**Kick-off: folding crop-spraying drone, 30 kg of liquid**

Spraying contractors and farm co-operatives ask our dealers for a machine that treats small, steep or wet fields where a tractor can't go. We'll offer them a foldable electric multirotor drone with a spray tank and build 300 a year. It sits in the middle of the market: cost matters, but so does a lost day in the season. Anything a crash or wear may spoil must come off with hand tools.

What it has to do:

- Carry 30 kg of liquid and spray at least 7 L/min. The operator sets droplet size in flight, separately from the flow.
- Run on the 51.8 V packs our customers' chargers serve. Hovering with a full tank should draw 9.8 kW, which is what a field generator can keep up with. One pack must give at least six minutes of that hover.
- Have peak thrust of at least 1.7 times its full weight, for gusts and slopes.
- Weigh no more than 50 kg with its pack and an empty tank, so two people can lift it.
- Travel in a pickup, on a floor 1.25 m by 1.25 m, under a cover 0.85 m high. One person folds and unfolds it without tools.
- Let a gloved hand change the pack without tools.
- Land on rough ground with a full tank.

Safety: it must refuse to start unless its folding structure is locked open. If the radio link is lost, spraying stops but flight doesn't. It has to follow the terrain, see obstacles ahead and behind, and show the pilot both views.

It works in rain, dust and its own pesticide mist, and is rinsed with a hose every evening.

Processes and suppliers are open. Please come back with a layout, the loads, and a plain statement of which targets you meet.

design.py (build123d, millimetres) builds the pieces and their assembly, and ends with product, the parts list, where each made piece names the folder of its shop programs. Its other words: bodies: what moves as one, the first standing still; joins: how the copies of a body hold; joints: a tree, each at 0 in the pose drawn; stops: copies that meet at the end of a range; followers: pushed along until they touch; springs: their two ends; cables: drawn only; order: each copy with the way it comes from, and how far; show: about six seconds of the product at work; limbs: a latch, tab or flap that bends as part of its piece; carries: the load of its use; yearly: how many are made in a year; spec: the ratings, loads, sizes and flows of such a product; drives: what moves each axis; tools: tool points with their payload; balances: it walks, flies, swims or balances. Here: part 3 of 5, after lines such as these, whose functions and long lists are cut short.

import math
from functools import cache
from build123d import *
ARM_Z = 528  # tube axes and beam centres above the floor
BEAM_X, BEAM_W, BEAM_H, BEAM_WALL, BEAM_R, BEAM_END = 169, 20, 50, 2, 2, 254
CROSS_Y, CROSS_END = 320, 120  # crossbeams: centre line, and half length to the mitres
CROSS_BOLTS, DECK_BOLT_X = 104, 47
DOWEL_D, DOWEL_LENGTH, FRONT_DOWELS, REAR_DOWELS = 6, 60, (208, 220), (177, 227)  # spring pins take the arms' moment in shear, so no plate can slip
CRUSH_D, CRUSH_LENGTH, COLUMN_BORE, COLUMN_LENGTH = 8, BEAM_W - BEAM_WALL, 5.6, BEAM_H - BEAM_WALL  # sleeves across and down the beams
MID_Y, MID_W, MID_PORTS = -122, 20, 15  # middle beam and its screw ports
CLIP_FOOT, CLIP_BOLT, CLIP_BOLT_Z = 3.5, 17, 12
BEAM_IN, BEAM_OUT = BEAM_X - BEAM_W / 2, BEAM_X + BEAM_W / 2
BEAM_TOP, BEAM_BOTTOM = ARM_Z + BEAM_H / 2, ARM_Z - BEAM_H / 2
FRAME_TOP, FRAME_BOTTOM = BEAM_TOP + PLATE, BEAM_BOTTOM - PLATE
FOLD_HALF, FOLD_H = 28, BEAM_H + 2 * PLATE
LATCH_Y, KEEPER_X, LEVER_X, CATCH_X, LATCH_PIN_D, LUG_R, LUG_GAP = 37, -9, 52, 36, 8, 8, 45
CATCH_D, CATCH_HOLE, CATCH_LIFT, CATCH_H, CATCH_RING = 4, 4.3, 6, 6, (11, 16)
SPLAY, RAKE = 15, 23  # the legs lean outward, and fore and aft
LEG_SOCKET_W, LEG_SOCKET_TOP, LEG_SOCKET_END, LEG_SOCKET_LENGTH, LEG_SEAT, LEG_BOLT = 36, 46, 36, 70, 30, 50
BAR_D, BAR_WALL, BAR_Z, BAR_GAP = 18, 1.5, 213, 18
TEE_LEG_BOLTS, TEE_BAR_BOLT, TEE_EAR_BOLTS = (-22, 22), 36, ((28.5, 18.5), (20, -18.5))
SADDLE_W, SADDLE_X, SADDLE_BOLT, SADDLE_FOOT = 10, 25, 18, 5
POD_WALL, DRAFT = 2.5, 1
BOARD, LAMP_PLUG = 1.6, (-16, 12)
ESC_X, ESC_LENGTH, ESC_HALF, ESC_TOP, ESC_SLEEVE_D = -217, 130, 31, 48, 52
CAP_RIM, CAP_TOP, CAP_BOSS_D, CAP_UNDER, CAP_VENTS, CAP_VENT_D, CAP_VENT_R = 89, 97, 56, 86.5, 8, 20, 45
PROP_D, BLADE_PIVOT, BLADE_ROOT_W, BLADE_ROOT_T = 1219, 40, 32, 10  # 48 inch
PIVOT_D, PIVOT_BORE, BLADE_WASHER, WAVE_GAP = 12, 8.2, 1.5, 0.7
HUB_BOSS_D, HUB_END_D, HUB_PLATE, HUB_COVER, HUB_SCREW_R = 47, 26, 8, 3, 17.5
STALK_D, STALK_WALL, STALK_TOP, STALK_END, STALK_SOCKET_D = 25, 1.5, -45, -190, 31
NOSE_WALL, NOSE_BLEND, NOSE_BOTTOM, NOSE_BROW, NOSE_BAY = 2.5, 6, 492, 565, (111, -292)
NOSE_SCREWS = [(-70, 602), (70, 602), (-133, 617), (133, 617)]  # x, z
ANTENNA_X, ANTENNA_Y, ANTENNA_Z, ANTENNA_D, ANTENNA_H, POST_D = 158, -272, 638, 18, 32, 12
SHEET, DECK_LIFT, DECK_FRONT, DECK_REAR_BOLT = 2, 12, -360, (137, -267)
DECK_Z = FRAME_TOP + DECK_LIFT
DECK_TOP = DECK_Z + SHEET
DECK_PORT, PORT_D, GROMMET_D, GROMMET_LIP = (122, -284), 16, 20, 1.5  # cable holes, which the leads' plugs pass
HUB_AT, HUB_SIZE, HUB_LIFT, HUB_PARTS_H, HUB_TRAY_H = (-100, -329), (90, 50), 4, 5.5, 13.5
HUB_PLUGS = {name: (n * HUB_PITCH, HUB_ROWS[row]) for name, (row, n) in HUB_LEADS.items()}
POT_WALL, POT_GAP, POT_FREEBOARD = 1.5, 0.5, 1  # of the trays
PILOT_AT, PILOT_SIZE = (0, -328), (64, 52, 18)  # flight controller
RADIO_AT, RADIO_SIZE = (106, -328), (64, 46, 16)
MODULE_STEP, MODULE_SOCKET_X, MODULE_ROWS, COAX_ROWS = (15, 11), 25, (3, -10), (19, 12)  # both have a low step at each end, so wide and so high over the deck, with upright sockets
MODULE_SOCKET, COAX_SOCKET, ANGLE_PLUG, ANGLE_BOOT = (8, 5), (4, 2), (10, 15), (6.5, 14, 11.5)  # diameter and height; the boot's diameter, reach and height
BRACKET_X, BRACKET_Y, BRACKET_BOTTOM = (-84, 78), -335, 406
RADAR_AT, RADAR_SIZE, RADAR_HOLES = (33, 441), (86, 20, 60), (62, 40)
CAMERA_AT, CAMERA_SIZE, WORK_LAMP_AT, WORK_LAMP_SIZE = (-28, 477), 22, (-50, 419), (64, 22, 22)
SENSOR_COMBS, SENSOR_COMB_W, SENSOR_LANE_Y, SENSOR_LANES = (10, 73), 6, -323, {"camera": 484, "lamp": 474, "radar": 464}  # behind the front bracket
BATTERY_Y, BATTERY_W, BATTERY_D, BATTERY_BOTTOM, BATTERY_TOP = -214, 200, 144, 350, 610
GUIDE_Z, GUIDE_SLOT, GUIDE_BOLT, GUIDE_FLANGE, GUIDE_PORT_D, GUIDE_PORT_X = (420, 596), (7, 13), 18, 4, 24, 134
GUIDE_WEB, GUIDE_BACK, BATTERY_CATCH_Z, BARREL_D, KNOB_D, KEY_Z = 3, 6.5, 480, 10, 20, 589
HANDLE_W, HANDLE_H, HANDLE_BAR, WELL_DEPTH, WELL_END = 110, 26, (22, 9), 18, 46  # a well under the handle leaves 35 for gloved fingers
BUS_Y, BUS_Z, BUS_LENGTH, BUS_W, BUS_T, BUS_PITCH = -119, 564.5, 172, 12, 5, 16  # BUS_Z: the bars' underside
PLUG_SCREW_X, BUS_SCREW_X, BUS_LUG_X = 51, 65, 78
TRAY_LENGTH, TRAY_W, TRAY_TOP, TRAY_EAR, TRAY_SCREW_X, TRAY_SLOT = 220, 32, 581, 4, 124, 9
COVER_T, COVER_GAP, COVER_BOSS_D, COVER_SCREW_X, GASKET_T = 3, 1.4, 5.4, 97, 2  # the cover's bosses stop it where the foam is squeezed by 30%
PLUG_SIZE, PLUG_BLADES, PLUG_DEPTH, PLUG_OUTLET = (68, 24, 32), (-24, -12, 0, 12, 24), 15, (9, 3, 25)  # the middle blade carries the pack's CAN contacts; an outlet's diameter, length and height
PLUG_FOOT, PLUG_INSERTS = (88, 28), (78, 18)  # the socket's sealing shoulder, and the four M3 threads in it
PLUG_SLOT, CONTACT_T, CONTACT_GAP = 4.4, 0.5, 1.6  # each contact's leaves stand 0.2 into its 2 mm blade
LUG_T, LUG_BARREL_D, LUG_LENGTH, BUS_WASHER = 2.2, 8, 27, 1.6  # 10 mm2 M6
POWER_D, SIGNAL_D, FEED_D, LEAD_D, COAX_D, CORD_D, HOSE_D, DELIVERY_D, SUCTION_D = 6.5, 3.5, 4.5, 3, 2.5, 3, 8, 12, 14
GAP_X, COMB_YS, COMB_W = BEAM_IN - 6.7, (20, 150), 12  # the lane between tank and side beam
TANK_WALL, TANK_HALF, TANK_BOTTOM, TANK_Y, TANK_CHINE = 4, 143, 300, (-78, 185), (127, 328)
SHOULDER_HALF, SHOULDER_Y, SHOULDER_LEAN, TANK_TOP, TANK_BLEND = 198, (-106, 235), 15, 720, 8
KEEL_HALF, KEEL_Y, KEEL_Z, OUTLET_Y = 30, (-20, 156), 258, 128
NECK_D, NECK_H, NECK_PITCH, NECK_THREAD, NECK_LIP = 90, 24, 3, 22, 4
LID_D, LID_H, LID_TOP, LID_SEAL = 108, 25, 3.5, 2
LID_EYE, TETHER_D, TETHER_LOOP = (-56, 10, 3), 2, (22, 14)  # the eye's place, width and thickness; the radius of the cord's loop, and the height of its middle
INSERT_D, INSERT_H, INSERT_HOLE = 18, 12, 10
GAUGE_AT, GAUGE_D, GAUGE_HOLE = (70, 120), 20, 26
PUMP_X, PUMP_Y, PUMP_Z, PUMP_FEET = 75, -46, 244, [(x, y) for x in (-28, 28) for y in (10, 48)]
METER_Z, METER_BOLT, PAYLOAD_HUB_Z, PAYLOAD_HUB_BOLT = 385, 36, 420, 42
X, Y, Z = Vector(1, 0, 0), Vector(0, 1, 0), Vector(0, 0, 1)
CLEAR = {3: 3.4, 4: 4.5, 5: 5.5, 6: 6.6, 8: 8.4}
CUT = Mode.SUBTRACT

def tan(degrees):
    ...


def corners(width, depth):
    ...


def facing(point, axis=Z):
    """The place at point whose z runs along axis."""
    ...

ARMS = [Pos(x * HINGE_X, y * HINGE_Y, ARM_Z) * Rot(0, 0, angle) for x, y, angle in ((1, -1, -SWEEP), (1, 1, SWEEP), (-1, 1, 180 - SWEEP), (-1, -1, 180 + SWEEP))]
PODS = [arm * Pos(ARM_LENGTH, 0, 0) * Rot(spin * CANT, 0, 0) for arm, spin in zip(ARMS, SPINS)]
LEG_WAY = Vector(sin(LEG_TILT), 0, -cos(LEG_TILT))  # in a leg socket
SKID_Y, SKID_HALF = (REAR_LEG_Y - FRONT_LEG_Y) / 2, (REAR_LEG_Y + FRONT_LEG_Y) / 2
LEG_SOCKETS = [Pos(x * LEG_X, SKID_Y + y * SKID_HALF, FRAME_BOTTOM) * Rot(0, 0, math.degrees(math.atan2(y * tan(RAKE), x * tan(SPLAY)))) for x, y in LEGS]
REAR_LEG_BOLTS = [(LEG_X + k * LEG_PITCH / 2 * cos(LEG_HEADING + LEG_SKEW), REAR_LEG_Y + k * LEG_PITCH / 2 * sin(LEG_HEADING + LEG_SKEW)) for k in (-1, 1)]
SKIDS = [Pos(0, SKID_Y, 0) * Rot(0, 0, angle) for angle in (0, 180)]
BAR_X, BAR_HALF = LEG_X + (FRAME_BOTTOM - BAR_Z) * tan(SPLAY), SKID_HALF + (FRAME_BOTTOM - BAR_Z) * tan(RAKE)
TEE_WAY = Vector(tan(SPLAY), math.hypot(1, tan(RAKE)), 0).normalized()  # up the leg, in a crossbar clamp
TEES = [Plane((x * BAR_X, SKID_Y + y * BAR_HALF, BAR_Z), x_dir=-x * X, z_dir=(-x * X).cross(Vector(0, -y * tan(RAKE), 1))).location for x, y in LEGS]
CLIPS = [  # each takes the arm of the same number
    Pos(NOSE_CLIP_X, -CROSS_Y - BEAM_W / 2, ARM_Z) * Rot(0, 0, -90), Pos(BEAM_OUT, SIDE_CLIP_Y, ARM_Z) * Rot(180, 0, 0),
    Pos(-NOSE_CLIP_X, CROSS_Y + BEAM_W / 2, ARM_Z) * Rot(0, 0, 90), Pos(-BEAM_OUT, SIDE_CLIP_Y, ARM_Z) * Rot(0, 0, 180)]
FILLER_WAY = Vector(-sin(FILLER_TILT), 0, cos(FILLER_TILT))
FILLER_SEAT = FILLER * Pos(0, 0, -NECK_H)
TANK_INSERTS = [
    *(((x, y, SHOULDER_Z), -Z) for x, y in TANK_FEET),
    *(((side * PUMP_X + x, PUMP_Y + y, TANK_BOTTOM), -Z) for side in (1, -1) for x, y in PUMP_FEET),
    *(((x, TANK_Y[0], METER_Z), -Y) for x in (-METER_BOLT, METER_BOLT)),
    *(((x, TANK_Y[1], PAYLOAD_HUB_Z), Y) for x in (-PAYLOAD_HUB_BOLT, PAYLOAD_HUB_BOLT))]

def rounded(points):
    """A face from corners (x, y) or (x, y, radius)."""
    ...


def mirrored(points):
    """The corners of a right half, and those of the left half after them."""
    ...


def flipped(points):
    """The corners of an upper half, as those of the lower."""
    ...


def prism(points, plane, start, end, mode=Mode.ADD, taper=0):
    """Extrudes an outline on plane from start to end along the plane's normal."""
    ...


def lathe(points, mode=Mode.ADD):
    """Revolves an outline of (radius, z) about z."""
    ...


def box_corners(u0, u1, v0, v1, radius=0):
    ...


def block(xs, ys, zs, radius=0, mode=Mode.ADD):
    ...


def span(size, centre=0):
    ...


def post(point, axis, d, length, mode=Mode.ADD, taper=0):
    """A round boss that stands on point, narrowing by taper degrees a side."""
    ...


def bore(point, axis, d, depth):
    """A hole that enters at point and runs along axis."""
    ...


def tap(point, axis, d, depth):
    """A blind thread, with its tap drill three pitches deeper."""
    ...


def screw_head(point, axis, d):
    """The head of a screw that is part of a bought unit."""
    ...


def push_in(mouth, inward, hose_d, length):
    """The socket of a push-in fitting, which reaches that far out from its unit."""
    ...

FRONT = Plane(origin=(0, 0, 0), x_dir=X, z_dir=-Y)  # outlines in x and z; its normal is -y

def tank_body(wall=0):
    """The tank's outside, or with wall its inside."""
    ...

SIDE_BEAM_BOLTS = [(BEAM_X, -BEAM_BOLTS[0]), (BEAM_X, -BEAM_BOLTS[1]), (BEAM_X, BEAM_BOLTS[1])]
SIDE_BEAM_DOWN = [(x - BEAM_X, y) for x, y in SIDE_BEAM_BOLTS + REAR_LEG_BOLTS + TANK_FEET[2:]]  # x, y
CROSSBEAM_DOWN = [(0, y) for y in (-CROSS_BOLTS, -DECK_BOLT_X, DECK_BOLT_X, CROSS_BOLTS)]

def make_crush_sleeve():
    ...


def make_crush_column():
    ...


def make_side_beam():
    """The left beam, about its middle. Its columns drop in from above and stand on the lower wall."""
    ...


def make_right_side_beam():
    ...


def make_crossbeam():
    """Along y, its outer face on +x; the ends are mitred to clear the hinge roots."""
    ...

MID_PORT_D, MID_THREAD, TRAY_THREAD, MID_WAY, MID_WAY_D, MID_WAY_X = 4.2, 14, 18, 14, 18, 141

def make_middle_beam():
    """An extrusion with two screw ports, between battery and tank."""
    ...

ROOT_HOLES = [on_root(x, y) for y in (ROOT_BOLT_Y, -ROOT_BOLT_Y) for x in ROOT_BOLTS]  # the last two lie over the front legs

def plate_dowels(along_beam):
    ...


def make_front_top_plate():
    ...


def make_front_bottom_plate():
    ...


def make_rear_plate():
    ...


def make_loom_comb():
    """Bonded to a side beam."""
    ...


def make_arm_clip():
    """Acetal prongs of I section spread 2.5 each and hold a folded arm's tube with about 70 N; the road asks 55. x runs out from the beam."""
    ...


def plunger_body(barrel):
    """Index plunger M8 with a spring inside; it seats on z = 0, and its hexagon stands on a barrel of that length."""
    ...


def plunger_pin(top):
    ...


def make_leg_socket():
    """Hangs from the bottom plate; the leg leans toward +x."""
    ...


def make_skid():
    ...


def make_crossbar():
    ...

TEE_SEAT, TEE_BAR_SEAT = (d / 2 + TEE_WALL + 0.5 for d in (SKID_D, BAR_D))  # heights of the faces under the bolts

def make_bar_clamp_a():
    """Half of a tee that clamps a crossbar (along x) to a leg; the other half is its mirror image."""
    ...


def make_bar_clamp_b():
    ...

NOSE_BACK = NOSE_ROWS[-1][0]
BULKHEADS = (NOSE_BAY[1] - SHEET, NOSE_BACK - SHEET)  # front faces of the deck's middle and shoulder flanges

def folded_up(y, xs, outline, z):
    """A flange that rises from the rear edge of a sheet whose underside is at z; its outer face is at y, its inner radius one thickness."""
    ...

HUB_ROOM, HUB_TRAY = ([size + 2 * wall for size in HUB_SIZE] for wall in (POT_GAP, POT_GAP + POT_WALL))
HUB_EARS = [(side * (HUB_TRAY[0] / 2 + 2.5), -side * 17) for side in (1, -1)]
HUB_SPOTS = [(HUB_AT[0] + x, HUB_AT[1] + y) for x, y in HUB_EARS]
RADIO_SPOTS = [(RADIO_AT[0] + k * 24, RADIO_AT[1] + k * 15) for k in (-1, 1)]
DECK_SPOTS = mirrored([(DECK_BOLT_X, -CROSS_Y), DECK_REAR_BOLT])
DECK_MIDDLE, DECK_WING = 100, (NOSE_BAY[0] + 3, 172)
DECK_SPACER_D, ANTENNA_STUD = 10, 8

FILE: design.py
POST_H, POST_THREAD, POST_BORE, POST_WINDOW = ANTENNA_Z - DECK_TOP, 10, (5, 46), (4.5, 28, 30)  # the window's width, length, and its middle below the top


def make_deck():
    """Floor and rear wall of the nose, which is a fairing and drains."""
    middle, wing = NOSE_BAY[1] - 2 * SHEET, NOSE_BACK - 2 * SHEET
    inner, outer = DECK_WING
    with BuildPart() as part:
        prism(mirrored([(148, DECK_FRONT, 4), (outer, -300, 20), (outer, wing), (inner, wing), (inner - 6, wing - 8, 2), (inner - 6, middle - 3, 1),
                        (DECK_MIDDLE, middle - 3, 1), (DECK_MIDDLE, middle)]), Plane.XY, DECK_Z, DECK_TOP)
        folded_up(NOSE_BAY[1], span(2 * DECK_MIDDLE), [(DECK_MIDDLE, 607, 3), (-DECK_MIDDLE, 607, 3)], DECK_Z)
        outline = [(outer, 612, 6), (166, 630, 4), (143, 630, 6), (inner, 610, 4)]
        folded_up(NOSE_BACK, (inner, outer), outline, DECK_Z)
        folded_up(NOSE_BACK, (-outer, -inner), [(-x, *rest) for x, *rest in reversed(outline)], DECK_Z)
        for spots, d in ((DECK_SPOTS + mirrored([(ANTENNA_X, ANTENNA_Y)]), CLEAR[5]), (HUB_SPOTS + RADIO_SPOTS, CLEAR[3]), (mirrored([DECK_PORT]), GROMMET_D)):
            for x, y in spots:
                bore((x, y, DECK_Z), Z, d, SHEET)
        for x, z in NOSE_SCREWS:
            bore((x, BULKHEADS[abs(x) > NOSE_BAY[0]], z), Y, CLEAR[3], SHEET)
    return part.part


def make_deck_spacer():
    with BuildPart() as part:
        lathe(box_corners(CLEAR[5] / 2, DECK_SPACER_D / 2, 0, DECK_LIFT))
    return part.part


def make_antenna_post():
    """Stands on the deck."""
    width, length, drop = POST_WINDOW
    with BuildPart() as part:
        post((0, 0, 0), Z, POST_D, POST_H)
        tap((0, 0, 0), Z, 5, POST_THREAD)
        tap((0, 0, POST_H), -Z, 6, POST_THREAD)
        bore((0, 0, POST_H), -Z, *POST_BORE)
        with BuildSketch(FRONT):
            with Locations((0, POST_H - drop)):
                SlotOverall(length, width, rotation=90)
        extrude(amount=POST_D, mode=CUT)
    return part.part


def make_stub_antenna():
    with BuildPart() as part:
        lathe([(0, -ANTENNA_STUD), (3, -ANTENNA_STUD), (3, 0), (ANTENNA_D / 2, 0), (ANTENNA_D / 2, ANTENNA_H, 2), (0, ANTENNA_H)])
    return part.part


def grommet(inside, hole, sheet):
    """Both lips taper, so that it pushes in from either side."""
    waist, lip, top = hole / 2, hole / 2 + 1, sheet + GROMMET_LIP
    with BuildPart() as part:
        lathe([(inside / 2, -GROMMET_LIP), (waist - 0.5, -GROMMET_LIP), (lip, -0.5), (lip, 0), (waist, 0), (waist, sheet), (lip, sheet), (lip, sheet + 0.5), (waist - 0.5, top), (inside / 2, top)])
    return part.part


def make_hub_board():
    with BuildPart() as part:
        block(span(HUB_SIZE[0]), span(HUB_SIZE[1]), (0, BOARD), 2)
    return part.part


def hub_ledges(mode):
    for x, y in corners(HUB_ROOM[0] - 5, HUB_ROOM[1] - 5):
        block(span(6, x), span(6, y), (POT_WALL, HUB_LIFT), mode=mode)


def make_hub_tray():
    """The hub board is potted in it on the bench, with its leads."""
    with BuildPart() as part:
        block(span(HUB_TRAY[0]), span(HUB_TRAY[1]), (0, HUB_TRAY_H), 3)
        for x, y in HUB_EARS:
            post((x, y, 0), Z, 7, 10)
            bore((x, y, 0), Z, 2.2, 8.5)
        block(span(HUB_ROOM[0]), span(HUB_ROOM[1]), (POT_WALL, HUB_TRAY_H), 1.5, CUT)
        hub_ledges(Mode.ADD)
    return part.part


def make_hub_potting():
    top = HUB_LIFT + BOARD
    with BuildPart() as part:
        block(span(HUB_ROOM[0]), span(HUB_ROOM[1]), (POT_WALL, HUB_TRAY_H - POT_FREEBOARD), 1.5)
        hub_ledges(CUT)
        block(span(HUB_SIZE[0]), span(HUB_SIZE[1]), (HUB_LIFT, top), 2, CUT)
        block(span(HUB_SIZE[0] - 3), span(HUB_SIZE[1] - 3), (top, top + HUB_PARTS_H), mode=CUT)
        for name, (x, y) in HUB_PLUGS.items():
            bore((x, y, top), Z, (FEED_D if name == "supply" else SIGNAL_D) + 2, HUB_TRAY_H)
    return part.part


PAD_T = 3


def make_pilot_pad():
    """Damps the flight controller."""
    with BuildPart() as part:
        block(span(PILOT_SIZE[0] - 4), span(PILOT_SIZE[1] - 4), (0, PAD_T), 4)
    return part.part


STEP_Z = DECK_TOP + MODULE_STEP[1]
PILOT_Z = DECK_TOP + PAD_T
PILOT_SOCKETS = [(end * MODULE_SOCKET_X, MODULE_ROWS[row]) for end, row in ((-1, 1), (-1, 0), (1, 0))]  # pilot A, pilot B, the radio's link
RADIO_SOCKETS = [(-MODULE_SOCKET_X, y) for y in MODULE_ROWS]  # link, video
COAX_SOCKETS = [(end * MODULE_SOCKET_X, y) for end in (-1, 1) for y in COAX_ROWS]


def cased_module(size, step, sockets):
    """A finned, gasketed case. Its sealed M8 sockets stand on a step at each end, so that their angled plugs go on from above."""
    width, depth, height = size
    block(span(width), span(depth), (0, step), 4)
    block(span(width - 2 * MODULE_STEP[0]), span(depth), (step, height))
    with Locations((0, 0, height)), GridLocations(6, 0, 5, 1):
        Box(3, depth - 12, 4, mode=CUT)
    for x, y in sockets:
        post((x, y, step), Z, *MODULE_SOCKET)


def make_flight_controller():
    with BuildPart() as part:
        cased_module(PILOT_SIZE, STEP_Z - PILOT_Z, PILOT_SOCKETS)
    return part.part


def make_radio():
    with BuildPart() as part:
        cased_module(RADIO_SIZE, STEP_Z - DECK_TOP, RADIO_SOCKETS)
        for x, y in COAX_SOCKETS:
            post((x, y, STEP_Z - DECK_TOP), Z, *COAX_SOCKET)
        for x, y in RADIO_SPOTS:
            bore((x - RADIO_AT[0], y - RADIO_AT[1], 0), Z, 3, 6)
    return part.part


def make_angle_plug():
    """Its collar is screwed down on z = 0."""
    (d, height), (boot, reach, z) = ANGLE_PLUG, ANGLE_BOOT
    with BuildPart() as part:
        lathe([(0, 0), (d / 2, 0), (d / 2, 6), (d / 2 - 1, 6), (d / 2 - 1, height, 1), (0, height)])
        post((0, 0, z), X, boot, reach)
        bore((0, 0, 0), Z, MODULE_SOCKET[0], MODULE_SOCKET[1] + 0.5)
        bore((reach, 0, z), -X, SIGNAL_D, 4)
    return part.part


RADAR_SPOTS = [(RADAR_AT[0] + x, RADAR_AT[1] + z) for x, z in corners(*RADAR_HOLES)]
CAMERA_SPOTS = [(CAMERA_AT[0] + k, CAMERA_AT[1] - k) for k in span(15)]
WORK_LAMP_SPOTS = [(WORK_LAMP_AT[0] + x, WORK_LAMP_AT[1]) for x in (-22, 22)]
SENSOR_FACE = BRACKET_Y - SHEET
SENSOR_PORT_D, SENSOR_WAY, SENSOR_PORTS = 12, 9.5, [RADAR_AT, WORK_LAMP_AT, CAMERA_AT]

def make_sensor_bracket():
    """Hangs under the crossbeam, drawn at the nose; the tail has the same."""
    left, right = BRACKET_X
    outside, top, tail = SENSOR_FACE, FRAME_BOTTOM, 10 - CROSS_Y
    with BuildPart() as part:
        with BuildSketch(Plane.YZ.offset(left)):
            add(rounded([(tail, top), (outside, top, 2 * SHEET), (outside, BRACKET_BOTTOM), (BRACKET_Y, BRACKET_BOTTOM), (BRACKET_Y, top - SHEET, SHEET), (tail, top - SHEET)]))
        extrude(amount=right - left, dir=X)
        fillet(part.edges().filter_by(Axis.Y).group_by(Axis.Z)[0], 4)
        for x in (-DECK_BOLT_X, DECK_BOLT_X):
            bore((x, -CROSS_Y, top), -Z, CLEAR[5], SHEET)
        for spots, d in ((RADAR_SPOTS + CAMERA_SPOTS + WORK_LAMP_SPOTS, CLEAR[3]), (SENSOR_PORTS, SENSOR_PORT_D)):
            for x, z in spots:
                bore((x, outside, z), Y, d, SHEET)
    return part.part


def make_port_bush():
    """Lines a hole in the bracket, flush with its face."""
    inside, outside = SENSOR_WAY / 2, SENSOR_PORT_D / 2
    with BuildPart() as part:
        lathe([(inside, -SHEET), (outside, -SHEET), (outside, 0), (outside + 1.2, 0), (outside + 1.2, 1.2), (inside, 1.2)])
    return part.part


def make_sensor_comb():
    """Bonded to the front bracket's back. The sensors' leads snap into it on both sides of their plugs, 29 clear of the battery's way."""
    zs = SENSOR_LANES.values()
    with BuildPart() as part:
        block(span(SENSOR_COMB_W), (BRACKET_Y, SENSOR_LANE_Y + 3), (min(zs) - 4, max(zs) + 4))
        for z in zs:
            bore((-SENSOR_COMB_W / 2, SENSOR_LANE_Y, z), X, LEAD_D + 0.1, SENSOR_COMB_W)
            block(span(SENSOR_COMB_W), (SENSOR_LANE_Y, SENSOR_LANE_Y + 3), span(0.8 * LEAD_D, z), mode=CUT)
    return part.part


def sensor_case(centre, size, spots):
    """A sealed case on the bracket's face, screwed from behind."""
    width, depth, height = size
    prism(box_corners(*span(width, centre[0]), *span(height, centre[1]), 4), FRONT, -SENSOR_FACE, depth - SENSOR_FACE)
    for x, z in spots:
        bore((x, SENSOR_FACE, z), -Y, 3, 8)


def make_obstacle_radar():
    with BuildPart() as part:
        sensor_case(RADAR_AT, RADAR_SIZE, RADAR_SPOTS)
        chamfer(part.faces().sort_by(Axis.Y)[0].edges(), 2)
        post((RADAR_AT[0], SENSOR_FACE - 9, RADAR_AT[1] - RADAR_SIZE[2] / 2), -Z, 14, 8)
        for x in span(RADAR_HOLES[0] + 6, RADAR_AT[0]):
            screw_head((x, SENSOR_FACE - 9, RADAR_AT[1] - RADAR_SIZE[2] / 2), -Z, 7)
    return part.part


def make_camera():
    """It looks level, ahead from the nose and behind from the tail."""
    with BuildPart() as part:
        sensor_case(CAMERA_AT, (CAMERA_SIZE,) * 3, CAMERA_SPOTS)
        middle = Vector(CAMERA_AT[0], SENSOR_FACE - CAMERA_SIZE / 2, CAMERA_AT[1])
        post(middle, -Y, 14, CAMERA_SIZE / 2 + 7)
        bore(middle - Y * (CAMERA_SIZE / 2 + 7), Y, 10, 1.5)
    return part.part


def make_work_lamp():
    with BuildPart() as part:
        sensor_case(WORK_LAMP_AT, WORK_LAMP_SIZE, WORK_LAMP_SPOTS)
        for x in (-18, 0, 18):
            bore((WORK_LAMP_AT[0] + x, SENSOR_FACE - WORK_LAMP_SIZE[1], WORK_LAMP_AT[1]), Y, 14, 2)
    return part.part


SADDLE_SPOTS = corners(2 * SADDLE_X, 2 * SADDLE_BOLT)


def make_terrain_radar():
    """Its back lies on z = 0."""
    with BuildPart() as part:
        block(span(78), span(76), (-20, 0), 6)
        chamfer(part.faces().sort_by(Axis.Z)[0].edges(), 3)
        for x, y in SADDLE_SPOTS:
            bore((x, y, 0), -Z, 4, 9)
    return part.part


# ================================================================ battery and bus
GUIDE_MOUTH, GUIDE_WEB_Y = BATTERY_W / 2 + 0.5, (GUIDE_SLOT[1] / 2, GUIDE_SLOT[1] / 2 + GUIDE_WEB)
GUIDE_SEAT = GUIDE_MOUTH + GUIDE_SLOT[0] + GUIDE_BACK


@cache
def guide_section():
    """A slot on a web that stands to one side, which leaves the slot's back free for the catch."""
    (inner, outer), floor, flange, ear = GUIDE_WEB_Y, GUIDE_MOUTH + GUIDE_SLOT[0], BEAM_IN - GUIDE_FLANGE, GUIDE_BOLT + 7
    return rounded([(BEAM_IN, ear, 0.5), (flange, ear, 0.5), (flange, outer, 2), (GUIDE_MOUTH, outer, 0.5), (GUIDE_MOUTH, inner, 0.5), (floor, inner, 0.5), (floor, -inner, 0.5),
                    (GUIDE_MOUTH, -inner, 0.5), (GUIDE_MOUTH, -outer, 0.5), (GUIDE_SEAT, -outer, 2), (GUIDE_SEAT, inner, 0.5), (flange, inner, 2), (flange, -ear, 0.5), (BEAM_IN, -ear, 0.5)])


GUIDE_PORTS = (ARM_Z - 14, ARM_Z + 14)
BARREL, BARREL_HOLE = BEAM_IN - GUIDE_SEAT + 1, BARREL_D + 1


def make_battery_guide():
    """An extruded rail; the battery's rib slides in it and its lug lands on it. It stands higher than the bus, so the pack is guided before it gets there."""
    with BuildPart() as part:
        extrude(Plane.XY.offset(GUIDE_Z[0]) * guide_section(), GUIDE_Z[1] - GUIDE_Z[0], dir=Z)
        for y in (-GUIDE_BOLT, GUIDE_BOLT):
            bore((BEAM_IN, y, ARM_Z), -X, CLEAR[5], GUIDE_FLANGE)
        for z in GUIDE_PORTS:
            bore((GUIDE_PORT_X, GUIDE_WEB_Y[0], z), Y, GUIDE_PORT_D, GUIDE_WEB)
        bore((GUIDE_SEAT, 0, BATTERY_CATCH_Z), -X, 8, GUIDE_BACK)
        bore((BEAM_IN, 0, BATTERY_CATCH_Z), -X, BARREL_HOLE, GUIDE_FLANGE)
        bore((GUIDE_SEAT, 0, KEY_Z), -X, 5, GUIDE_BACK)
    return part.part


def make_battery_catch_body():
    """Its barrel reaches out through the guide's flange."""
    return plunger_body(BARREL)


def make_battery_catch_pin():
    top = BARREL + CATCH_H
    with BuildPart() as part:
        plunger_pin(top)
        lathe([(0, top), (5, top), (5, top + 12), (KNOB_D / 2, top + 15, 1), (KNOB_D / 2, top + 21, 2), (0, top + 21)])
    return part.part


BUS_TOP, BUS_YS = BUS_Z + BUS_T, span(BUS_PITCH)
PLUG_TOP = BUS_TOP + PLUG_SIZE[2]
RIB_W, RIB_POINT, KEY_GROOVE = GUIDE_SLOT[1] - 0.6, (3, 24), (6, 4)  # the point's width and length


def make_battery():
    """Drawn in place: case, corner bumpers, ribs, and a head whose pointed blades go down into the socket.
    The ribs' points and the case's chamfers find the guides from 4 mm aside. Only the right rib has a groove for the key screw, so the pack goes in one way."""
    half, front, rear = BATTERY_W / 2, *span(BATTERY_D, BATTERY_Y)
    rib, tip = half + GUIDE_SLOT[0], PLUG_TOP - PLUG_DEPTH + 2
    with BuildPart() as ribs:
        prism(mirrored([(half + 1, BATTERY_BOTTOM), (rib, BATTERY_BOTTOM + 12), (rib, GUIDE_Z[1])]), FRONT, *span(RIB_W, -BATTERY_Y))
        point = mirrored([(RIB_POINT[0] / 2, BATTERY_BOTTOM), (RIB_W / 2, BATTERY_BOTTOM + RIB_POINT[1]), (RIB_W / 2, GUIDE_Z[1])])
        prism(point, Plane((0, BATTERY_Y, 0), x_dir=Y, z_dir=X), -rib, rib, Mode.INTERSECT)
        block((-rib, KEY_GROOVE[1] - rib), span(KEY_GROOVE[0], BATTERY_Y), (BATTERY_BOTTOM, GUIDE_Z[1]), mode=CUT)
    with BuildPart() as handle:
        (width, thick), foot, crown = HANDLE_BAR, HANDLE_W / 2 + 1, BATTERY_TOP + HANDLE_H
        prism(mirrored([(foot + 14, BATTERY_TOP), (foot + 4, crown, 12)]), FRONT, *span(width, -BATTERY_Y))
        prism(mirrored([(foot, BATTERY_TOP), (foot - 4, crown - thick, 6)]), FRONT, *span(width, -BATTERY_Y), CUT)
        fillet([edge for edge in handle.edges().filter_by(Plane.XZ) if edge.center().Z > BATTERY_TOP + 1], 3)
    with BuildPart() as part:
        block((-half, half), (front, rear), (BATTERY_BOTTOM, BATTERY_TOP), 8)
        for side in (-1, 1):
            prism([(side * (half - 4), BATTERY_BOTTOM), (side * half, BATTERY_BOTTOM), (side * half, BATTERY_BOTTOM + 8)], FRONT, -rear, -front, CUT)
            for y in (front + 24, rear - 24):
                block((side * (half - 0.8), side * half), span(1.2, y), (BATTERY_BOTTOM, BATTERY_TOP), mode=CUT)  # seams of the covers
            for z in range(BATTERY_BOTTOM + 70, BATTERY_TOP, 80):
                bore((side * (half - 13), front, z), Y, 5, 1.5)  # the front cover's sunk screws
        for x, y in corners(BATTERY_W - 14, BATTERY_D - 14):
            block(span(22, x), span(22, BATTERY_Y + y), (BATTERY_BOTTOM - 6, BATTERY_BOTTOM + 24), 5)
        add(ribs.part)
        bore((rib, BATTERY_Y, BATTERY_CATCH_Z), -X, CATCH_D + 1.5, CATCH_LIFT)
        block(span(BATTERY_W + 20), span(30, BATTERY_Y), (GUIDE_Z[1], BATTERY_TOP - 2), 3)
        block(span(PLUG_SIZE[0] + 30), (rear - 10, BUS_Y + 13), (PLUG_TOP + 0.5, BATTERY_TOP + 6), 4)
        for x in PLUG_BLADES:
            prism([(x - 0.3, tip), (x + 0.3, tip), (x + 1, tip + 3), (x + 1, PLUG_TOP + 1), (x - 1, PLUG_TOP + 1), (x - 1, tip + 3)], FRONT, *span(14, -BUS_Y))
        prism(mirrored([(HANDLE_W / 2, BATTERY_TOP - WELL_DEPTH, 6), (HANDLE_W / 2, BATTERY_TOP + 1)]), FRONT, -BATTERY_Y - WELL_END, -front, CUT)  # drains forward
        add(handle.part)
    return part.part


BUS_BOLTS = [(x, y) for y in BUS_YS for x in (-BUS_LUG_X, -PLUG_SCREW_X, PLUG_SCREW_X, BUS_LUG_X)]
BUS_SCREWS, PILLAR_D = corners(2 * BUS_SCREW_X, BUS_PITCH), 8
BUS_HOLES = [(PLUG_SCREW_X, CLEAR[6]), (BUS_SCREW_X, 4), (BUS_LUG_X, CLEAR[6])]  # from the middle, and diameter
TRAY_ROOM, TRAY_FLOOR, TRAY_RIB = (TRAY_LENGTH - 2 * POT_WALL, TRAY_W - 2 * POT_WALL), BEAM_TOP + POT_WALL, 2
LUG_FACE = BUS_TOP + LUG_T  # two lugs lie back to back under each screw
LUG_ZS = (LUG_FACE + LUG_BARREL_D / 2, LUG_FACE - LUG_BARREL_D / 2)  # of the front and of the rear arm's lead
BUS_NUT, COVER_Z = (10, 5.2), TRAY_TOP + COVER_GAP
COVER_SCREWS, COVER_BOLTS = [(x, 0) for x in span(2 * COVER_SCREW_X)], corners(*PLUG_INSERTS)


def lead_slot(y=0, lip=0, top=TRAY_TOP):
    """An open slot in the tray's end for the two leads of a pole, as (y, z)."""
    left, right = span(TRAY_SLOT + 2 * lip, y)
    floor = LUG_ZS[1] - TRAY_SLOT / 2 - lip
    return [(left, floor, 4), (right, floor, 4), (right, top), (left, top)]


def make_bus_tray():
    """A terminal box on the middle beam. Its nuts are captive, so socket and lugs are bolted on from above."""
    across, height = BUS_NUT
    with BuildPart() as part:
        block(span(TRAY_LENGTH), span(TRAY_W), (BEAM_TOP, TRAY_TOP), 3)
        block(span(2 * TRAY_SCREW_X + 12), span(MID_W, MID_Y - BUS_Y), (BEAM_TOP, BEAM_TOP + TRAY_EAR), 3)
        block(span(TRAY_ROOM[0]), span(TRAY_ROOM[1]), (TRAY_FLOOR, TRAY_TOP), 1.5, CUT)
        block(span(TRAY_ROOM[0]), span(TRAY_RIB), (TRAY_FLOOR, BUS_TOP - 0.5))
        for spots, d, top in ((BUS_BOLTS, across + 5, BUS_Z), (BUS_SCREWS, PILLAR_D, BUS_Z), (COVER_SCREWS, 7, TRAY_TOP)):
            for x, y in spots:
                post((x, y, TRAY_FLOOR), Z, d, top - TRAY_FLOOR)
        with BuildSketch(Plane.XY.offset(BUS_Z)):
            with Locations(*BUS_BOLTS):
                RegularPolygon(across / 2 + 0.15, 6, major_radius=False)
        extrude(amount=-height - 0.2, mode=CUT)
        for spots, top, d, depth in ((BUS_BOLTS, BUS_Z, CLEAR[6], BUS_Z - TRAY_FLOOR), (BUS_SCREWS, BUS_Z, 2.7, 9.5), (COVER_SCREWS, TRAY_TOP, 2.3, 10.5)):
            for x, y in spots:
                bore((x, y, top), -Z, d, depth)
        for side in (-1, 1):
            bore((side * TRAY_SCREW_X, MID_Y - BUS_Y, BEAM_TOP), Z, CLEAR[4], TRAY_EAR)
            for y in BUS_YS:
                prism(lead_slot(y), Plane.YZ, side * (TRAY_ROOM[0] / 2 - 1), side * TRAY_LENGTH / 2, CUT)
    return part.part


def make_slot_grommet():
    """About the tray's wall."""
    with BuildPart() as part:
        prism(lead_slot(lip=1), Plane.YZ, *span(POT_WALL + 2.4))
        prism(lead_slot(lip=2), Plane.YZ, *span(POT_WALL), CUT)
        prism(lead_slot(), Plane.YZ, *span(POT_WALL))
        for z in LUG_ZS:
            bore((-POT_WALL - 1, 0, z), X, POWER_D, 2 * POT_WALL + 2)
    return part.part


def make_bus_bar():
    with BuildPart() as part:
        block(span(BUS_LENGTH), span(BUS_W), (0, BUS_T), 2)
        for x, d in BUS_HOLES:
            with GridLocations(2 * x, 0, 2, 1):
                Hole(d / 2)
    return part.part


def make_battery_socket():
    """A wear part: two tabs to each pole are bolted on the bars, and it lifts out once the cover is off.
    Its slots are funnelled and drain aft, over the cover; the blades float in them by more than the guides' play."""
    width, depth, height = PLUG_SIZE
    with BuildPart() as part:
        block(span(width), span(depth), (0, height), 2)
        block(*map(span, PLUG_FOOT), (0, TRAY_TOP - BUS_TOP), 2)
        for y in BUS_YS:
            block(span(2 * PLUG_SCREW_X + 14), span(BUS_W, y), (0, LUG_T), 2)
        for x, y in corners(2 * PLUG_SCREW_X, BUS_PITCH):
            bore((x, y, 0), Z, CLEAR[6], LUG_T)
        for x, y in COVER_BOLTS:
            bore((x, y, TRAY_TOP - BUS_TOP), -Z, 3, 8)
        for x in PLUG_BLADES:
            block(span(PLUG_SLOT, x), span(16), (height - PLUG_DEPTH, height), mode=CUT)
            prism(box_corners(*span(PLUG_SLOT + 3.6, x), *span(19.6)), Plane.XY, height, height - 3, CUT, taper=30)
            bore((x, 0, height - PLUG_DEPTH + 1), Y, 2.5, depth)
        for side in (-1, 1):
            post((side * width / 2, 0, PLUG_OUTLET[2]), side * X, *PLUG_OUTLET[:2])
    return part.part


def make_socket_contact():
    """A silvered spring fork on the floor of its slot."""
    outside, inside, waist = PLUG_SLOT / 2, PLUG_SLOT / 2 - CONTACT_T, CONTACT_GAP / 2
    with BuildPart() as part:
        prism(mirrored([(outside, 0), (outside, 4), (waist + CONTACT_T, 8), (outside, 11.5), (inside, 11.5), (waist, 8), (inside, 4), (inside, CONTACT_T)]), FRONT, *span(12))
    return part.part


def make_cable_lug():
    """Its palm lies on z = 0."""
    with BuildPart() as part:
        block((-6, 12), span(BUS_W), (0, LUG_T), 3)
        post((10, 0, LUG_BARREL_D / 2), X, LUG_BARREL_D, LUG_LENGTH - 10)
        Hole(3.2)
    return part.part


def cover_sheet(thickness):
    """The tray's outline, with a window that passes over the socket and its outlets."""
    width, depth, _ = PLUG_SIZE
    block(span(TRAY_LENGTH), span(TRAY_W), (0, thickness), 3)
    block(span(width + 0.6), span(depth + 0.6), (0, thickness), 2, CUT)
    block(span(width + 2 * PLUG_OUTLET[1] + 0.6), span(PLUG_OUTLET[0] + 0.6), (0, thickness), 1, CUT)


def make_bus_gasket():
    """Closed-cell EPDM."""
    with BuildPart() as part:
        cover_sheet(GASKET_T)
        with Locations(*COVER_SCREWS, *COVER_BOLTS):
            Hole(COVER_BOSS_D / 2 + 0.1)
    return part.part


def make_bus_cover():
    """Screwed to the tray and the socket."""
    with BuildPart() as part:
        cover_sheet(COVER_T)
        for x, y in COVER_SCREWS + COVER_BOLTS:
            post((x, y, 0), -Z, COVER_BOSS_D, COVER_GAP)
            bore((x, y, COVER_T), -Z, CLEAR[3], COVER_T + COVER_GAP)
    return part.part


# ================================================================ tank and pumps (the tank is drawn in place)
NECK_BORE, NECK_HOLE, OUTLET_HOLE, OUTLET_H, OUTLET_THREAD, OUTLET_D = 62, 68, 22, 14, 16, 30
SEAL_BORE, SEAL_D = NECK_BORE + 7, NECK_D - 3.5
BEAD = [(39.7, 0), (39.3, 0.4), (38.3, 0.4), (37.9, 0)]  # on the neck; it sinks a fifth into the seal
OUTLET_CORD, OUTLET_GLAND, TEE_STUB = 2, (21.2, 1.6), 16  # an O-ring 16 x 2 under the tee


def tank_holes():
    """What is cut after moulding, as mouth, way in and diameter."""
    return [(FILLER_SEAT.position, -FILLER_WAY, NECK_HOLE), (Vector(*GAUGE_AT, TANK_TOP), -Z, GAUGE_HOLE), (Vector(0, OUTLET_Y, KEEL_Z), Z, OUTLET_HOLE),
            *((Vector(spot), -way, INSERT_HOLE) for spot, way in TANK_INSERTS)]


@cache
def make_tank():
    with BuildPart() as part:
        add(tank_body())
        add(tank_body(TANK_WALL), mode=CUT)
        for spot, way, d in tank_holes():
            bore(spot, way, d, TANK_WALL + 1)
    return part.part


def make_tank_insert():
    """Spin-weld boss with a blind brass thread; z points out of the tank."""
    with BuildPart() as part:
        lathe([(0, -TANK_WALL), (INSERT_HOLE / 2, -TANK_WALL), (INSERT_HOLE / 2, 0), (INSERT_D / 2, 0), (INSERT_D / 2 - 1, INSERT_H), (2.5, INSERT_H), (2.5, 0), (0, 0)])
    return part.part


NECK_OUTSIDE = [(NECK_HOLE / 2, -NECK_H - TANK_WALL), (NECK_HOLE / 2, -NECK_H), (NECK_D / 2 - 4, -NECK_H), (NECK_D / 2 - 4, -NECK_THREAD), (NECK_D / 2 - 2, -NECK_THREAD),
                (NECK_D / 2, 2 - NECK_THREAD)]


def make_filler_neck():
    """Spin-welded onto the tank's collar."""
    with BuildPart() as part:
        lathe([(NECK_BORE / 2, -NECK_H - TANK_WALL), *NECK_OUTSIDE, (NECK_D / 2, -NECK_LIP), (NECK_D / 2 - 2.5, -NECK_LIP), (NECK_D / 2 - 2.5, 0), *BEAD, (NECK_BORE / 2, 0)])
    return part.part


LID_CROWN, LID_RIM, LID_WALL, LID_RIBS, LID_VENT = LID_SEAL + LID_TOP, LID_SEAL + LID_TOP - LID_H, 2.5, 12, 4
LID_CORE, LID_LEDGE = 86, LID_SEAL / 2  # the recess that holds the seal


def lid_blank():
    """As moulded; z = 0 is the top of the neck. Three holes round the vent valve's stem let air into the tank."""
    skirt = NECK_D / 2 + LID_WALL
    with BuildPart() as part:
        lathe([(LID_VENT / 2, LID_CROWN), (skirt, LID_CROWN, 3), (skirt + LID_H * tan(2 * DRAFT), LID_RIM), (LID_CORE / 2 + 0.25, LID_RIM), (LID_CORE / 2, LID_SEAL),
               (LID_VENT / 2, LID_SEAL)])
        with BuildSketch(Plane.XY.offset(LID_RIM)):
            with PolarLocations(LID_D / 2 - 4, LID_RIBS):
                Rectangle(8, 3.4)
        extrude(amount=LID_H - 3.5, taper=DRAFT)
        x, width, thick = LID_EYE
        prism(box_corners(x - width / 2, -skirt, *span(width), 2), Plane.XY, LID_RIM, LID_RIM + thick, taper=DRAFT)
        bore((x - 1, 0, LID_RIM), Z, TETHER_D + 1, thick)
        with PolarLocations(5, 3, 60):
            Hole(1.25)
    return part.part


def make_filler_lid():
    with BuildPart() as part:
        add(lid_blank())
        bore((0, 0, LID_RIM), Z, NECK_D, LID_LEDGE - LID_RIM)
    return part.part


def make_lid_seal():
    with BuildPart() as part:
        lathe(box_corners(SEAL_BORE / 2, SEAL_D / 2, 0, LID_SEAL))
    return part.part


def make_vent_valve():
    """An umbrella under the lid's holes: air goes in, and no liquid out."""
    stem = LID_VENT / 2
    with BuildPart() as part:
        lathe([(0, LID_SEAL - 1.6), (4, LID_SEAL - 1.4), (8, LID_SEAL - 0.5), (8, LID_SEAL), (stem, LID_SEAL), (stem, LID_CROWN), (stem + 0.5, LID_CROWN), (stem - 0.8, LID_CROWN + 1.5), (0, LID_CROWN + 1.5)])
    return part.part


def make_strainer():
    with BuildPart() as part:
        inside = NECK_BORE / 2 - 0.3
        lathe([(inside + 3, 1.5), (inside + 3, 0), (inside, 0), (inside - 6, -70), (0, -70), (0, -69), (inside - 7, -69), (inside - 1, 1.5)])
        with Locations((0, 0, -70)), PolarLocations(16, 6):
            Cylinder(6, 4, mode=CUT)
    return part.part


def make_outlet_boss():
    """Spin-welded into the sump; z points out of the tank."""
    with BuildPart() as part:
        lathe([(OUTLET_THREAD / 2, -TANK_WALL), (OUTLET_HOLE / 2, -TANK_WALL), (OUTLET_HOLE / 2, 0), (OUTLET_D / 2, 0), (OUTLET_D / 2, OUTLET_H - 1),
               (OUTLET_D / 2 - 1, OUTLET_H), (OUTLET_THREAD / 2, OUTLET_H)])
        bore((0, 0, OUTLET_H), -Z, *OUTLET_GLAND)
    return part.part


TEE_DROP, TEE_REACH, TEE_HEX, TEE_BODY, TEE_SPINDLE = 19, 30, 7, (26, 24), 18


def make_tee_stud():
    """The swivel tee's stud, which is screwed tight on its O-ring, with the head that keeps the tee on; z points out of the tank."""
    end = TEE_HEX + TEE_BODY[1]
    with BuildPart() as part:
        with BuildSketch():
            RegularPolygon(12, 6, major_radius=False)
        extrude(amount=TEE_HEX)
        lathe([(0, -TEE_STUB), (OUTLET_THREAD / 2, -TEE_STUB), (OUTLET_THREAD / 2, TEE_HEX), (TEE_SPINDLE / 2, TEE_HEX), (TEE_SPINDLE / 2, end), (11, end), (11, end + 6, 2), (0, end + 6)])
        bore((-TEE_REACH, 0, TEE_DROP), X, 9, 2 * TEE_REACH)
        bore((0, 0, -TEE_STUB), Z, 10, TEE_STUB + end)
    return part.part


def make_outlet_tee():
    """Turns on its stud, on seals of its own, until its two sockets point to the pumps."""
    with BuildPart() as part:
        post((0, 0, TEE_HEX), Z, *TEE_BODY)
        for side in (-1, 1):
            push_in((side * TEE_REACH, 0, TEE_DROP), -side * X, SUCTION_D, TEE_REACH)
        bore((-TEE_REACH, 0, TEE_DROP), X, 9, 2 * TEE_REACH)
        bore((0, 0, TEE_HEX), Z, TEE_SPINDLE, TEE_BODY[1])
        lathe(box_corners(0, TEE_SPINDLE / 2 + 2, *span(9, TEE_DROP)), CUT)
    return part.part


def make_level_gauge():
    with BuildPart() as part:
        lathe([(0, 14), (16, 14, 3), (18, 0), (GAUGE_D / 2, 0), (GAUGE_D / 2, -10), (4, -12), (4, -370), (9, -370), (9, -392), (4, -392), (4, -404), (0, -404)])
    return part.part


PUMP_FOOT, PUMP_PORT, PUMP_LENGTH, PUMP_MOTOR_D = TANK_BOTTOM - INSERT_H - PUMP_Z, (98, -8), 123, 46
PUMP_FOOT_T, PUMP_INLET, PUMP_OUTLET, PUMP_TAIL = 4, 58, 48, 24


def pump_case(side):
    """Motor forward, head behind; the inlet elbow is on that side, the outlet on the other."""
    y, z = PUMP_PORT
    with BuildPart() as part:
        post((0, 0, 0), Y, PUMP_MOTOR_D, 60)
        fillet(part.edges().sort_by(Axis.Y)[0], 3)
        prism(box_corners(-27, 27, -28, 26, 9), FRONT, -58, -PUMP_LENGTH)
        block(span(68), (2, 60), (PUMP_FOOT - PUMP_FOOT_T, PUMP_FOOT), 4)
        block(span(30), (6, 60), (14, PUMP_FOOT))
        for x, height in corners(40, 40):
            screw_head((x, 58, height - 1), -Y, 7)
        for seam in (78, 112):
            for end in (-1, 1):
                block((end * 26.4, end * 27), span(1, seam), span(60), mode=CUT)
            block(span(60), span(1, seam), (-28, -27.4), mode=CUT)
        post((0, y, z), side * X, 17, PUMP_INLET + 6)
        post((0, y, z), -side * X, 15, PUMP_OUTLET + 6)
        push_in((side * PUMP_INLET, y + PUMP_TAIL, z), -Y, SUCTION_D, PUMP_TAIL + 4)
        push_in((-side * PUMP_OUTLET, y - PUMP_TAIL, z), Y, DELIVERY_D, PUMP_TAIL + 4)
        bore((side * PUMP_INLET, y, z), Y, 10.5, PUMP_TAIL)
        bore((-side * PUMP_OUTLET, y, z), -Y, 6.5, PUMP_TAIL)
        bore((0, 8, 0), Y, 30.2, 40)
        bore((0, 48, 0), Y, 8.06, PUMP_LENGTH)
        bore((0, 74, 0), Y, 22, 14)
        for x, foot_y in PUMP_FEET:
            bore((x, foot_y, PUMP_FOOT), -Z, CLEAR[5], PUMP_FOOT_T)
    return part.part


def make_left_pump():
    return pump_case(1)


def make_right_pump():
    return pump_case(-1)


def make_pump_rotor():
    """Rotor, shaft and the eccentric that works the diaphragm."""
    with BuildPart() as part:
        post((0, 8.05, 0), Y, 30, 39.9)
        post((0, 40, 0), Y, 8, PUMP_LENGTH - 41)
        post((0, 76, 1.5), Y, 16, 10)
    return part.part


METER_PORTS, METER_OUTLETS, METER_Y, METER_W, METER_H, METER_TAILS = (-10.5, 10.5), (-22.5, -7.5, 7.5, 22.5), -14, 60, 50, (26, 12)
PAYLOAD_PLUGS, PAYLOAD_PLUG_Z, PAYLOAD_INLET = (-24, -8, 8, 24), 38, (43, 20)


def eared_case(width, depth, height, bolt):
    """A case on two of the tank's bosses: its back on y = 0, its front toward -y."""
    prism(box_corners(*span(width), *span(height), 4), FRONT, 0, depth)
    prism(box_corners(*span(2 * bolt + 14), *span(16), 6), FRONT, 0, 3)
    for x in (-bolt, bolt):
        bore((x, 0, 0), -Y, CLEAR[5], 3)


def make_flow_meter():
    with BuildPart() as part:
        eared_case(METER_W, 28, METER_H, METER_BOLT)
        for xs, end, hose_d, length in zip((METER_PORTS, METER_OUTLETS), (-1, 1), (DELIVERY_D, HOSE_D), METER_TAILS):
            for x in xs:
                push_in((x, METER_Y, end * (METER_H / 2 + length)), -end * Z, hose_d, length)
    return part.part


def make_payload_hub():
    with BuildPart() as part:
        eared_case(70, 22, 60, PAYLOAD_HUB_BOLT)
        for x in PAYLOAD_PLUGS:
            post((x, -11, -PAYLOAD_PLUG_Z), Z, 11, 2 * PAYLOAD_PLUG_Z)
        post((0, -11, PAYLOAD_INLET[1]), -X, 14, PAYLOAD_INLET[0])
    return part.part


# ================================================================ standard parts
def shank(d, length):
    return [(0, -length), (d / 2 - 0.12 * d, -length), (d / 2, 0.12 * d - length), (d / 2, 0)]


def hex_socket(across, top, depth):
    with BuildSketch(Plane.XY.offset(top)) as socket:
        RegularPolygon(across / 2, 6, major_radius=False)
    extrude(socket.sketch, -depth, mode=CUT)


@cache
def cap_screw(d, length):
    """ISO 4762"""
    head, key = {3: (5.5, 2.5), 4: (7, 3), 5: (8.5, 4), 6: (10, 5)}[d]
    with BuildPart() as part:
        lathe(shank(d, length) + [(head / 2, 0), (head / 2, 0.9 * d), (head / 2 - 0.1 * d, d), (0, d)])
        hex_socket(key, d, 0.55 * d)
    return part.part


@cache
def button_screw(d, length):
    """ISO 7380"""
    head, height, key = {3: (5.7, 1.65, 2), 4: (7.6, 2.2, 2.5), 5: (9.5, 2.75, 3), 6: (10.5, 3.3, 4), 8: (14, 4.4, 5)}[d]
    with BuildPart() as part:
        lathe(shank(d, length) + [(head / 2, 0), (head / 2, 0.15 * height), (0.45 * head, 0.4 * height), (0.21 * head, height), (0, height)])
        hex_socket(key, height, 0.6 * height)
    return part.part


def spring_pin(d, length):
    """ISO 8752, as it sits in its hole."""
    outside, inside = d / 2 + 0.02, 0.3 * d
    with BuildPart() as part:
        lathe([(inside, 0), (outside - 0.4, 0), (outside, 1.2), (outside, length - 1.2), (outside - 0.4, length), (inside, length)])
        block((0, d), span(0.5), (0, length), mode=CUT)
    return part.part


@cache
def tapping_screw(d, length):
    head, height = {2.9: (5.5, 2.4), 3.5: (6.6, 2.9)}[d]
    with BuildPart() as part:
        lathe([(0, -length), (0.1 * d, -length), (d / 2, 0.8 * d - length), (d / 2, 0), (head / 2, 0), (head / 2, 0.58 * height), (0.33 * head, height), (0, height)])
        with Locations((0, 0, height)), PolarLocations(0, 2, angular_range=180):
            Box(0.55 * head, 0.2 * d, height, mode=CUT)
    return part.part


@cache
def lock_nut(d):
    """ISO 10511"""
    across, body, height = {3: (5.5, 2.4, 4), 4: (7, 3.2, 5), 5: (8, 4.7, 6.2), 6: (10, 5.2, 7), 8: (13, 6.8, 9.2)}[d]
    with BuildPart() as part:
        with BuildSketch():
            RegularPolygon(across / 2, 6, major_radius=False)
        extrude(amount=body)
        lathe([(0, body), (0.47 * across, body), (0.4 * across, height), (0, height)])
        Hole(d / 2)
    return part.part


def hex_nut(d):
    """ISO 4032"""
    across, height = {6: BUS_NUT}[d]
    with BuildPart() as part:
        with BuildSketch():
            RegularPolygon(across / 2, 6, major_radius=False)
        extrude(amount=height)
        Hole(d / 2)
    return part.part


@cache
def ring(inside, outside, height):
    """A washer, sleeve or standoff."""
    with BuildPart() as part:
        lathe(box_corners(inside / 2, outside / 2, 0, height))
    return part.part


def o_ring(inside, cord):
    with BuildPart() as part:
        Torus((inside + cord) / 2, cord / 2)
    return part.part


# ================================================================ where the copies stand
def each(bases, *places):
    """Every place on every base, base by base."""
    return [base * place for base in bases for place in places or [Location()]]


def upright(spots, z, axis=Z):
    return [facing((x, y, z), axis) for x, y in spots]


def both_sides(spots):
    return [(side * x, y) for side in (1, -1) for x, y in spots]


ENDS = [Rot(0, 0, 0), Rot(0, 0, 180)]  # nose and tail
SIDES = [Location(), Pos(0, 0, 2 * ARM_Z) * Rot(0, 180, 0)]  # left and right
FRAME_BOLTS = both_sides([*ROOT_HOLES, *((x, -y) for x, y in ROOT_HOLES[:2]), *SIDE_BEAM_BOLTS, (CROSS_BOLTS, CROSS_Y), (CROSS_BOLTS, -CROSS_Y)])
LEG_BOLTS = both_sides([*((x, -y) for x, y in ROOT_HOLES[2:]), *REAR_LEG_BOLTS])
TAIL_BOLTS = both_sides([(DECK_BOLT_X, CROSS_Y)])
NOSE_BOLTS, DECK_REAR_BOLTS = both_sides([(DECK_BOLT_X, -CROSS_Y)]), both_sides([DECK_REAR_BOLT])
GUIDES = [Pos(0, BATTERY_Y, 0) * end for end in ENDS]
MID_SCREWS = each(SIDES, *(facing((BEAM_OUT, MID_Y, ARM_Z + z), X) for z in (-MID_PORTS, MID_PORTS)))
CLIP_SCREWS = each(CLIPS, *(facing((-BEAM_W, CLIP_BOLT, z), -X) for z in (-CLIP_BOLT_Z, CLIP_BOLT_Z)))
GUIDE_SCREWS = each(GUIDES, *(facing((BEAM_OUT, y, ARM_Z), X) for y in (-GUIDE_BOLT, GUIDE_BOLT)))
CROSSBEAMS = each(ENDS, Pos(0, -CROSS_Y, ARM_Z) * Rot(0, 0, -90))
SIDE_BEAMS = [Pos(side * BEAM_X, 0, ARM_Z) for side in (1, -1)]
COLUMNS = upright(both_sides([(BEAM_X + x, y) for x, y in SIDE_BEAM_DOWN]), BEAM_BOTTOM + BEAM_WALL) + each(CROSSBEAMS, *upright(CROSSBEAM_DOWN, BEAM_WALL - BEAM_H / 2))
DOWELS = plate_dowels(REAR_DOWELS) + flipped(plate_dowels(FRONT_DOWELS))

CATCHES, BATTERY_CATCH = each(ARMS, Pos(CATCH_X, LATCH_Y, FOLD_H / 2)), GUIDES[0] * facing((GUIDE_SEAT, 0, BATTERY_CATCH_Z), X)
BARS = [Pos(0, SKID_Y + y * BAR_HALF, BAR_Z) for y in (-1, 1)]
BUS, HUB = Pos(0, BUS_Y, 0), Pos(*HUB_AT, DECK_TOP)
SLEEVES = each(PODS, Pos(ESC_X, 0, 0))
BLADES = [Rot(0, 0, angle) * Pos(BLADE_PIVOT, 0, 0) for angle in (0, 180)]
BLADE_Z = CAP_TOP + HUB_PLATE + BLADE_WASHER
CW_PODS, CCW_PODS = PODS[0::2], PODS[1::2]
METER = Pos(0, TANK_Y[0] - INSERT_H, METER_Z)
PAYLOAD_HUB = Pos(0, TANK_Y[1] + INSERT_H, PAYLOAD_HUB_Z) * Rot(0, 0, 180)
OUTLET = facing((0, OUTLET_Y, KEEL_Z), -Z)
LUG_SPOTS, TERMINAL_SPOTS = corners(2 * BUS_LUG_X, BUS_PITCH), corners(2 * PLUG_SCREW_X, BUS_PITCH)
LUGS = [BUS * Plane((x, y, LUG_FACE), x_dir=(x, 0, 0), z_dir=up).location for up in (Z, -Z) for x, y in LUG_SPOTS]
STALK_SEAT = STALK_SOCKET_D / 2 - 0.13
ANGLE_PLUGS = [Pos(at[0] + x, at[1] + y, STEP_Z) * Rot(0, 0, 180 * (x < 0)) for at, sockets in ((PILOT_AT, PILOT_SOCKETS), (RADIO_AT, RADIO_SOCKETS)) for x, y in sockets]
TAIL_PLUGS = {"signal": 13, "lock": 4, "coax": -4}  # heights on the beam
PLUG_RUNS = {  # the straight that each in-line plug lies on, from the hub's side: on the deck for the front arms, in the open bay behind the tank for the rear ones
    "front left": ((104, -303, 600), (150, -303, 600)), "front left lock": ((112, -311, 600), (150, -311, 600)),
    "front right": ((-82, -333, 589), (-132, -333, 589)), "front right lock": ((-82, -341, 589), (-132, -341, 589)),
    **{f"rear {hand} {line}".removesuffix(" signal"): ((side * 128, 206, ARM_Z + z), (side * 113, 250, ARM_Z + z)) for hand, side in (("left", 1), ("right", -1)) for line, z in TAIL_PLUGS.items()}}


def on_run(name):
    start, end = map(Vector, PLUG_RUNS[name])
    return facing((start + end) / 2, end - start)


def placed(piece, places):
    return [place * piece for place in places]


if __name__ == "__main__":
    assembly = Compound(children=[
        SIDE_BEAMS[0] * make_side_beam(),  # Side beam-1
        SIDE_BEAMS[1] * make_right_side_beam(),  # Right side beam-1
        *placed(make_crossbeam(), CROSSBEAMS),  # Crossbeam
        Pos(0, MID_Y, ARM_Z) * make_middle_beam(),  # Middle beam-1
        *placed(grommet(MID_WAY, MID_WAY_D, MID_W), [facing((x, MID_Y - MID_W / 2, ARM_Z), Y) for x in (MID_WAY_X, -MID_WAY_X)]),  # Beam grommet
        *placed(make_crush_column(), COLUMNS),  # Crush column
        *placed(make_loom_comb(), [Pos(0, y, ARM_Z) * end for end in ENDS for y in COMB_YS]),  # Loom comb
        Pos(0, 0, BEAM_TOP) * ENDS[1] * make_front_top_plate(),  # Front top plate-1
        Pos(0, 0, FRAME_BOTTOM) * ENDS[1] * make_front_bottom_plate(),  # Front bottom plate-1
        *placed(make_rear_plate(), [Pos(0, 0, FRAME_BOTTOM), Pos(0, 0, BEAM_TOP)]),  # Rear plate
        *placed(cap_screw(5, 65), upright(FRAME_BOLTS, FRAME_TOP)),  # Frame bolt
        *placed(lock_nut(5), upright(FRAME_BOLTS, FRAME_BOTTOM, -Z)),  # Frame nut
        *placed(spring_pin(DOWEL_D, DOWEL_LENGTH), upright(DOWELS, FRAME_BOTTOM)),  # Frame dowel
        *placed(make_crush_sleeve(), each(MID_SCREWS + CLIP_SCREWS + GUIDE_SCREWS, Pos(0, 0, -CRUSH_LENGTH))),  # Crush sleeve
        *placed(button_screw(5, 30), MID_SCREWS),  # Middle beam screw
        *placed(make_arm_clip(), CLIPS),  # Arm clip
        *placed(button_screw(5, 35), CLIP_SCREWS),  # Clip screw
        *placed(ring(5.3, 10, 1), each(CLIPS, *(facing((CLIP_FOOT - 0.18, CLIP_BOLT, z), X) for z in (-CLIP_BOLT_Z, CLIP_BOLT_Z)))),  # Clip washer
        *placed(lock_nut(5), each(CLIPS, *(facing((CLIP_FOOT + 0.82, CLIP_BOLT, z), X) for z in (-CLIP_BOLT_Z, CLIP_BOLT_Z)))),  # Clip nut

        *placed(make_leg_socket(), LEG_SOCKETS),  # Leg socket
        *placed(cap_screw(5, 70), upright(LEG_BOLTS, FRAME_TOP)),  # Leg bolt
        *placed(make_skid(), SKIDS),  # Skid
        *placed(cap_screw(5, 45), each(LEG_SOCKETS, facing(LEG_WAY * LEG_BOLT + Y * LEG_SOCKET_W / 2, Y))),  # Skid bolt
        *placed(lock_nut(5), each(LEG_SOCKETS, facing(LEG_WAY * LEG_BOLT - Y * LEG_SOCKET_W / 2, -Y))),  # Skid nut
        *placed(make_crossbar(), [bar * Rot(90 + y * RAKE, 0, 0) for bar, y in zip(BARS, (-1, 1))]),  # Crossbar
        *placed(make_bar_clamp_a(), TEES),  # Bar clamp A
        *placed(make_bar_clamp_b(), TEES),  # Bar clamp B
        *placed(cap_screw(4, 45), each(TEES, *(Pos(TEE_WAY * spot + Z * TEE_SEAT) for spot in TEE_LEG_BOLTS))),  # Clamp bolt
        *placed(cap_screw(4, 35), each(TEES, Pos(TEE_BAR_BOLT, 0, TEE_BAR_SEAT))),  # Crossbar bolt
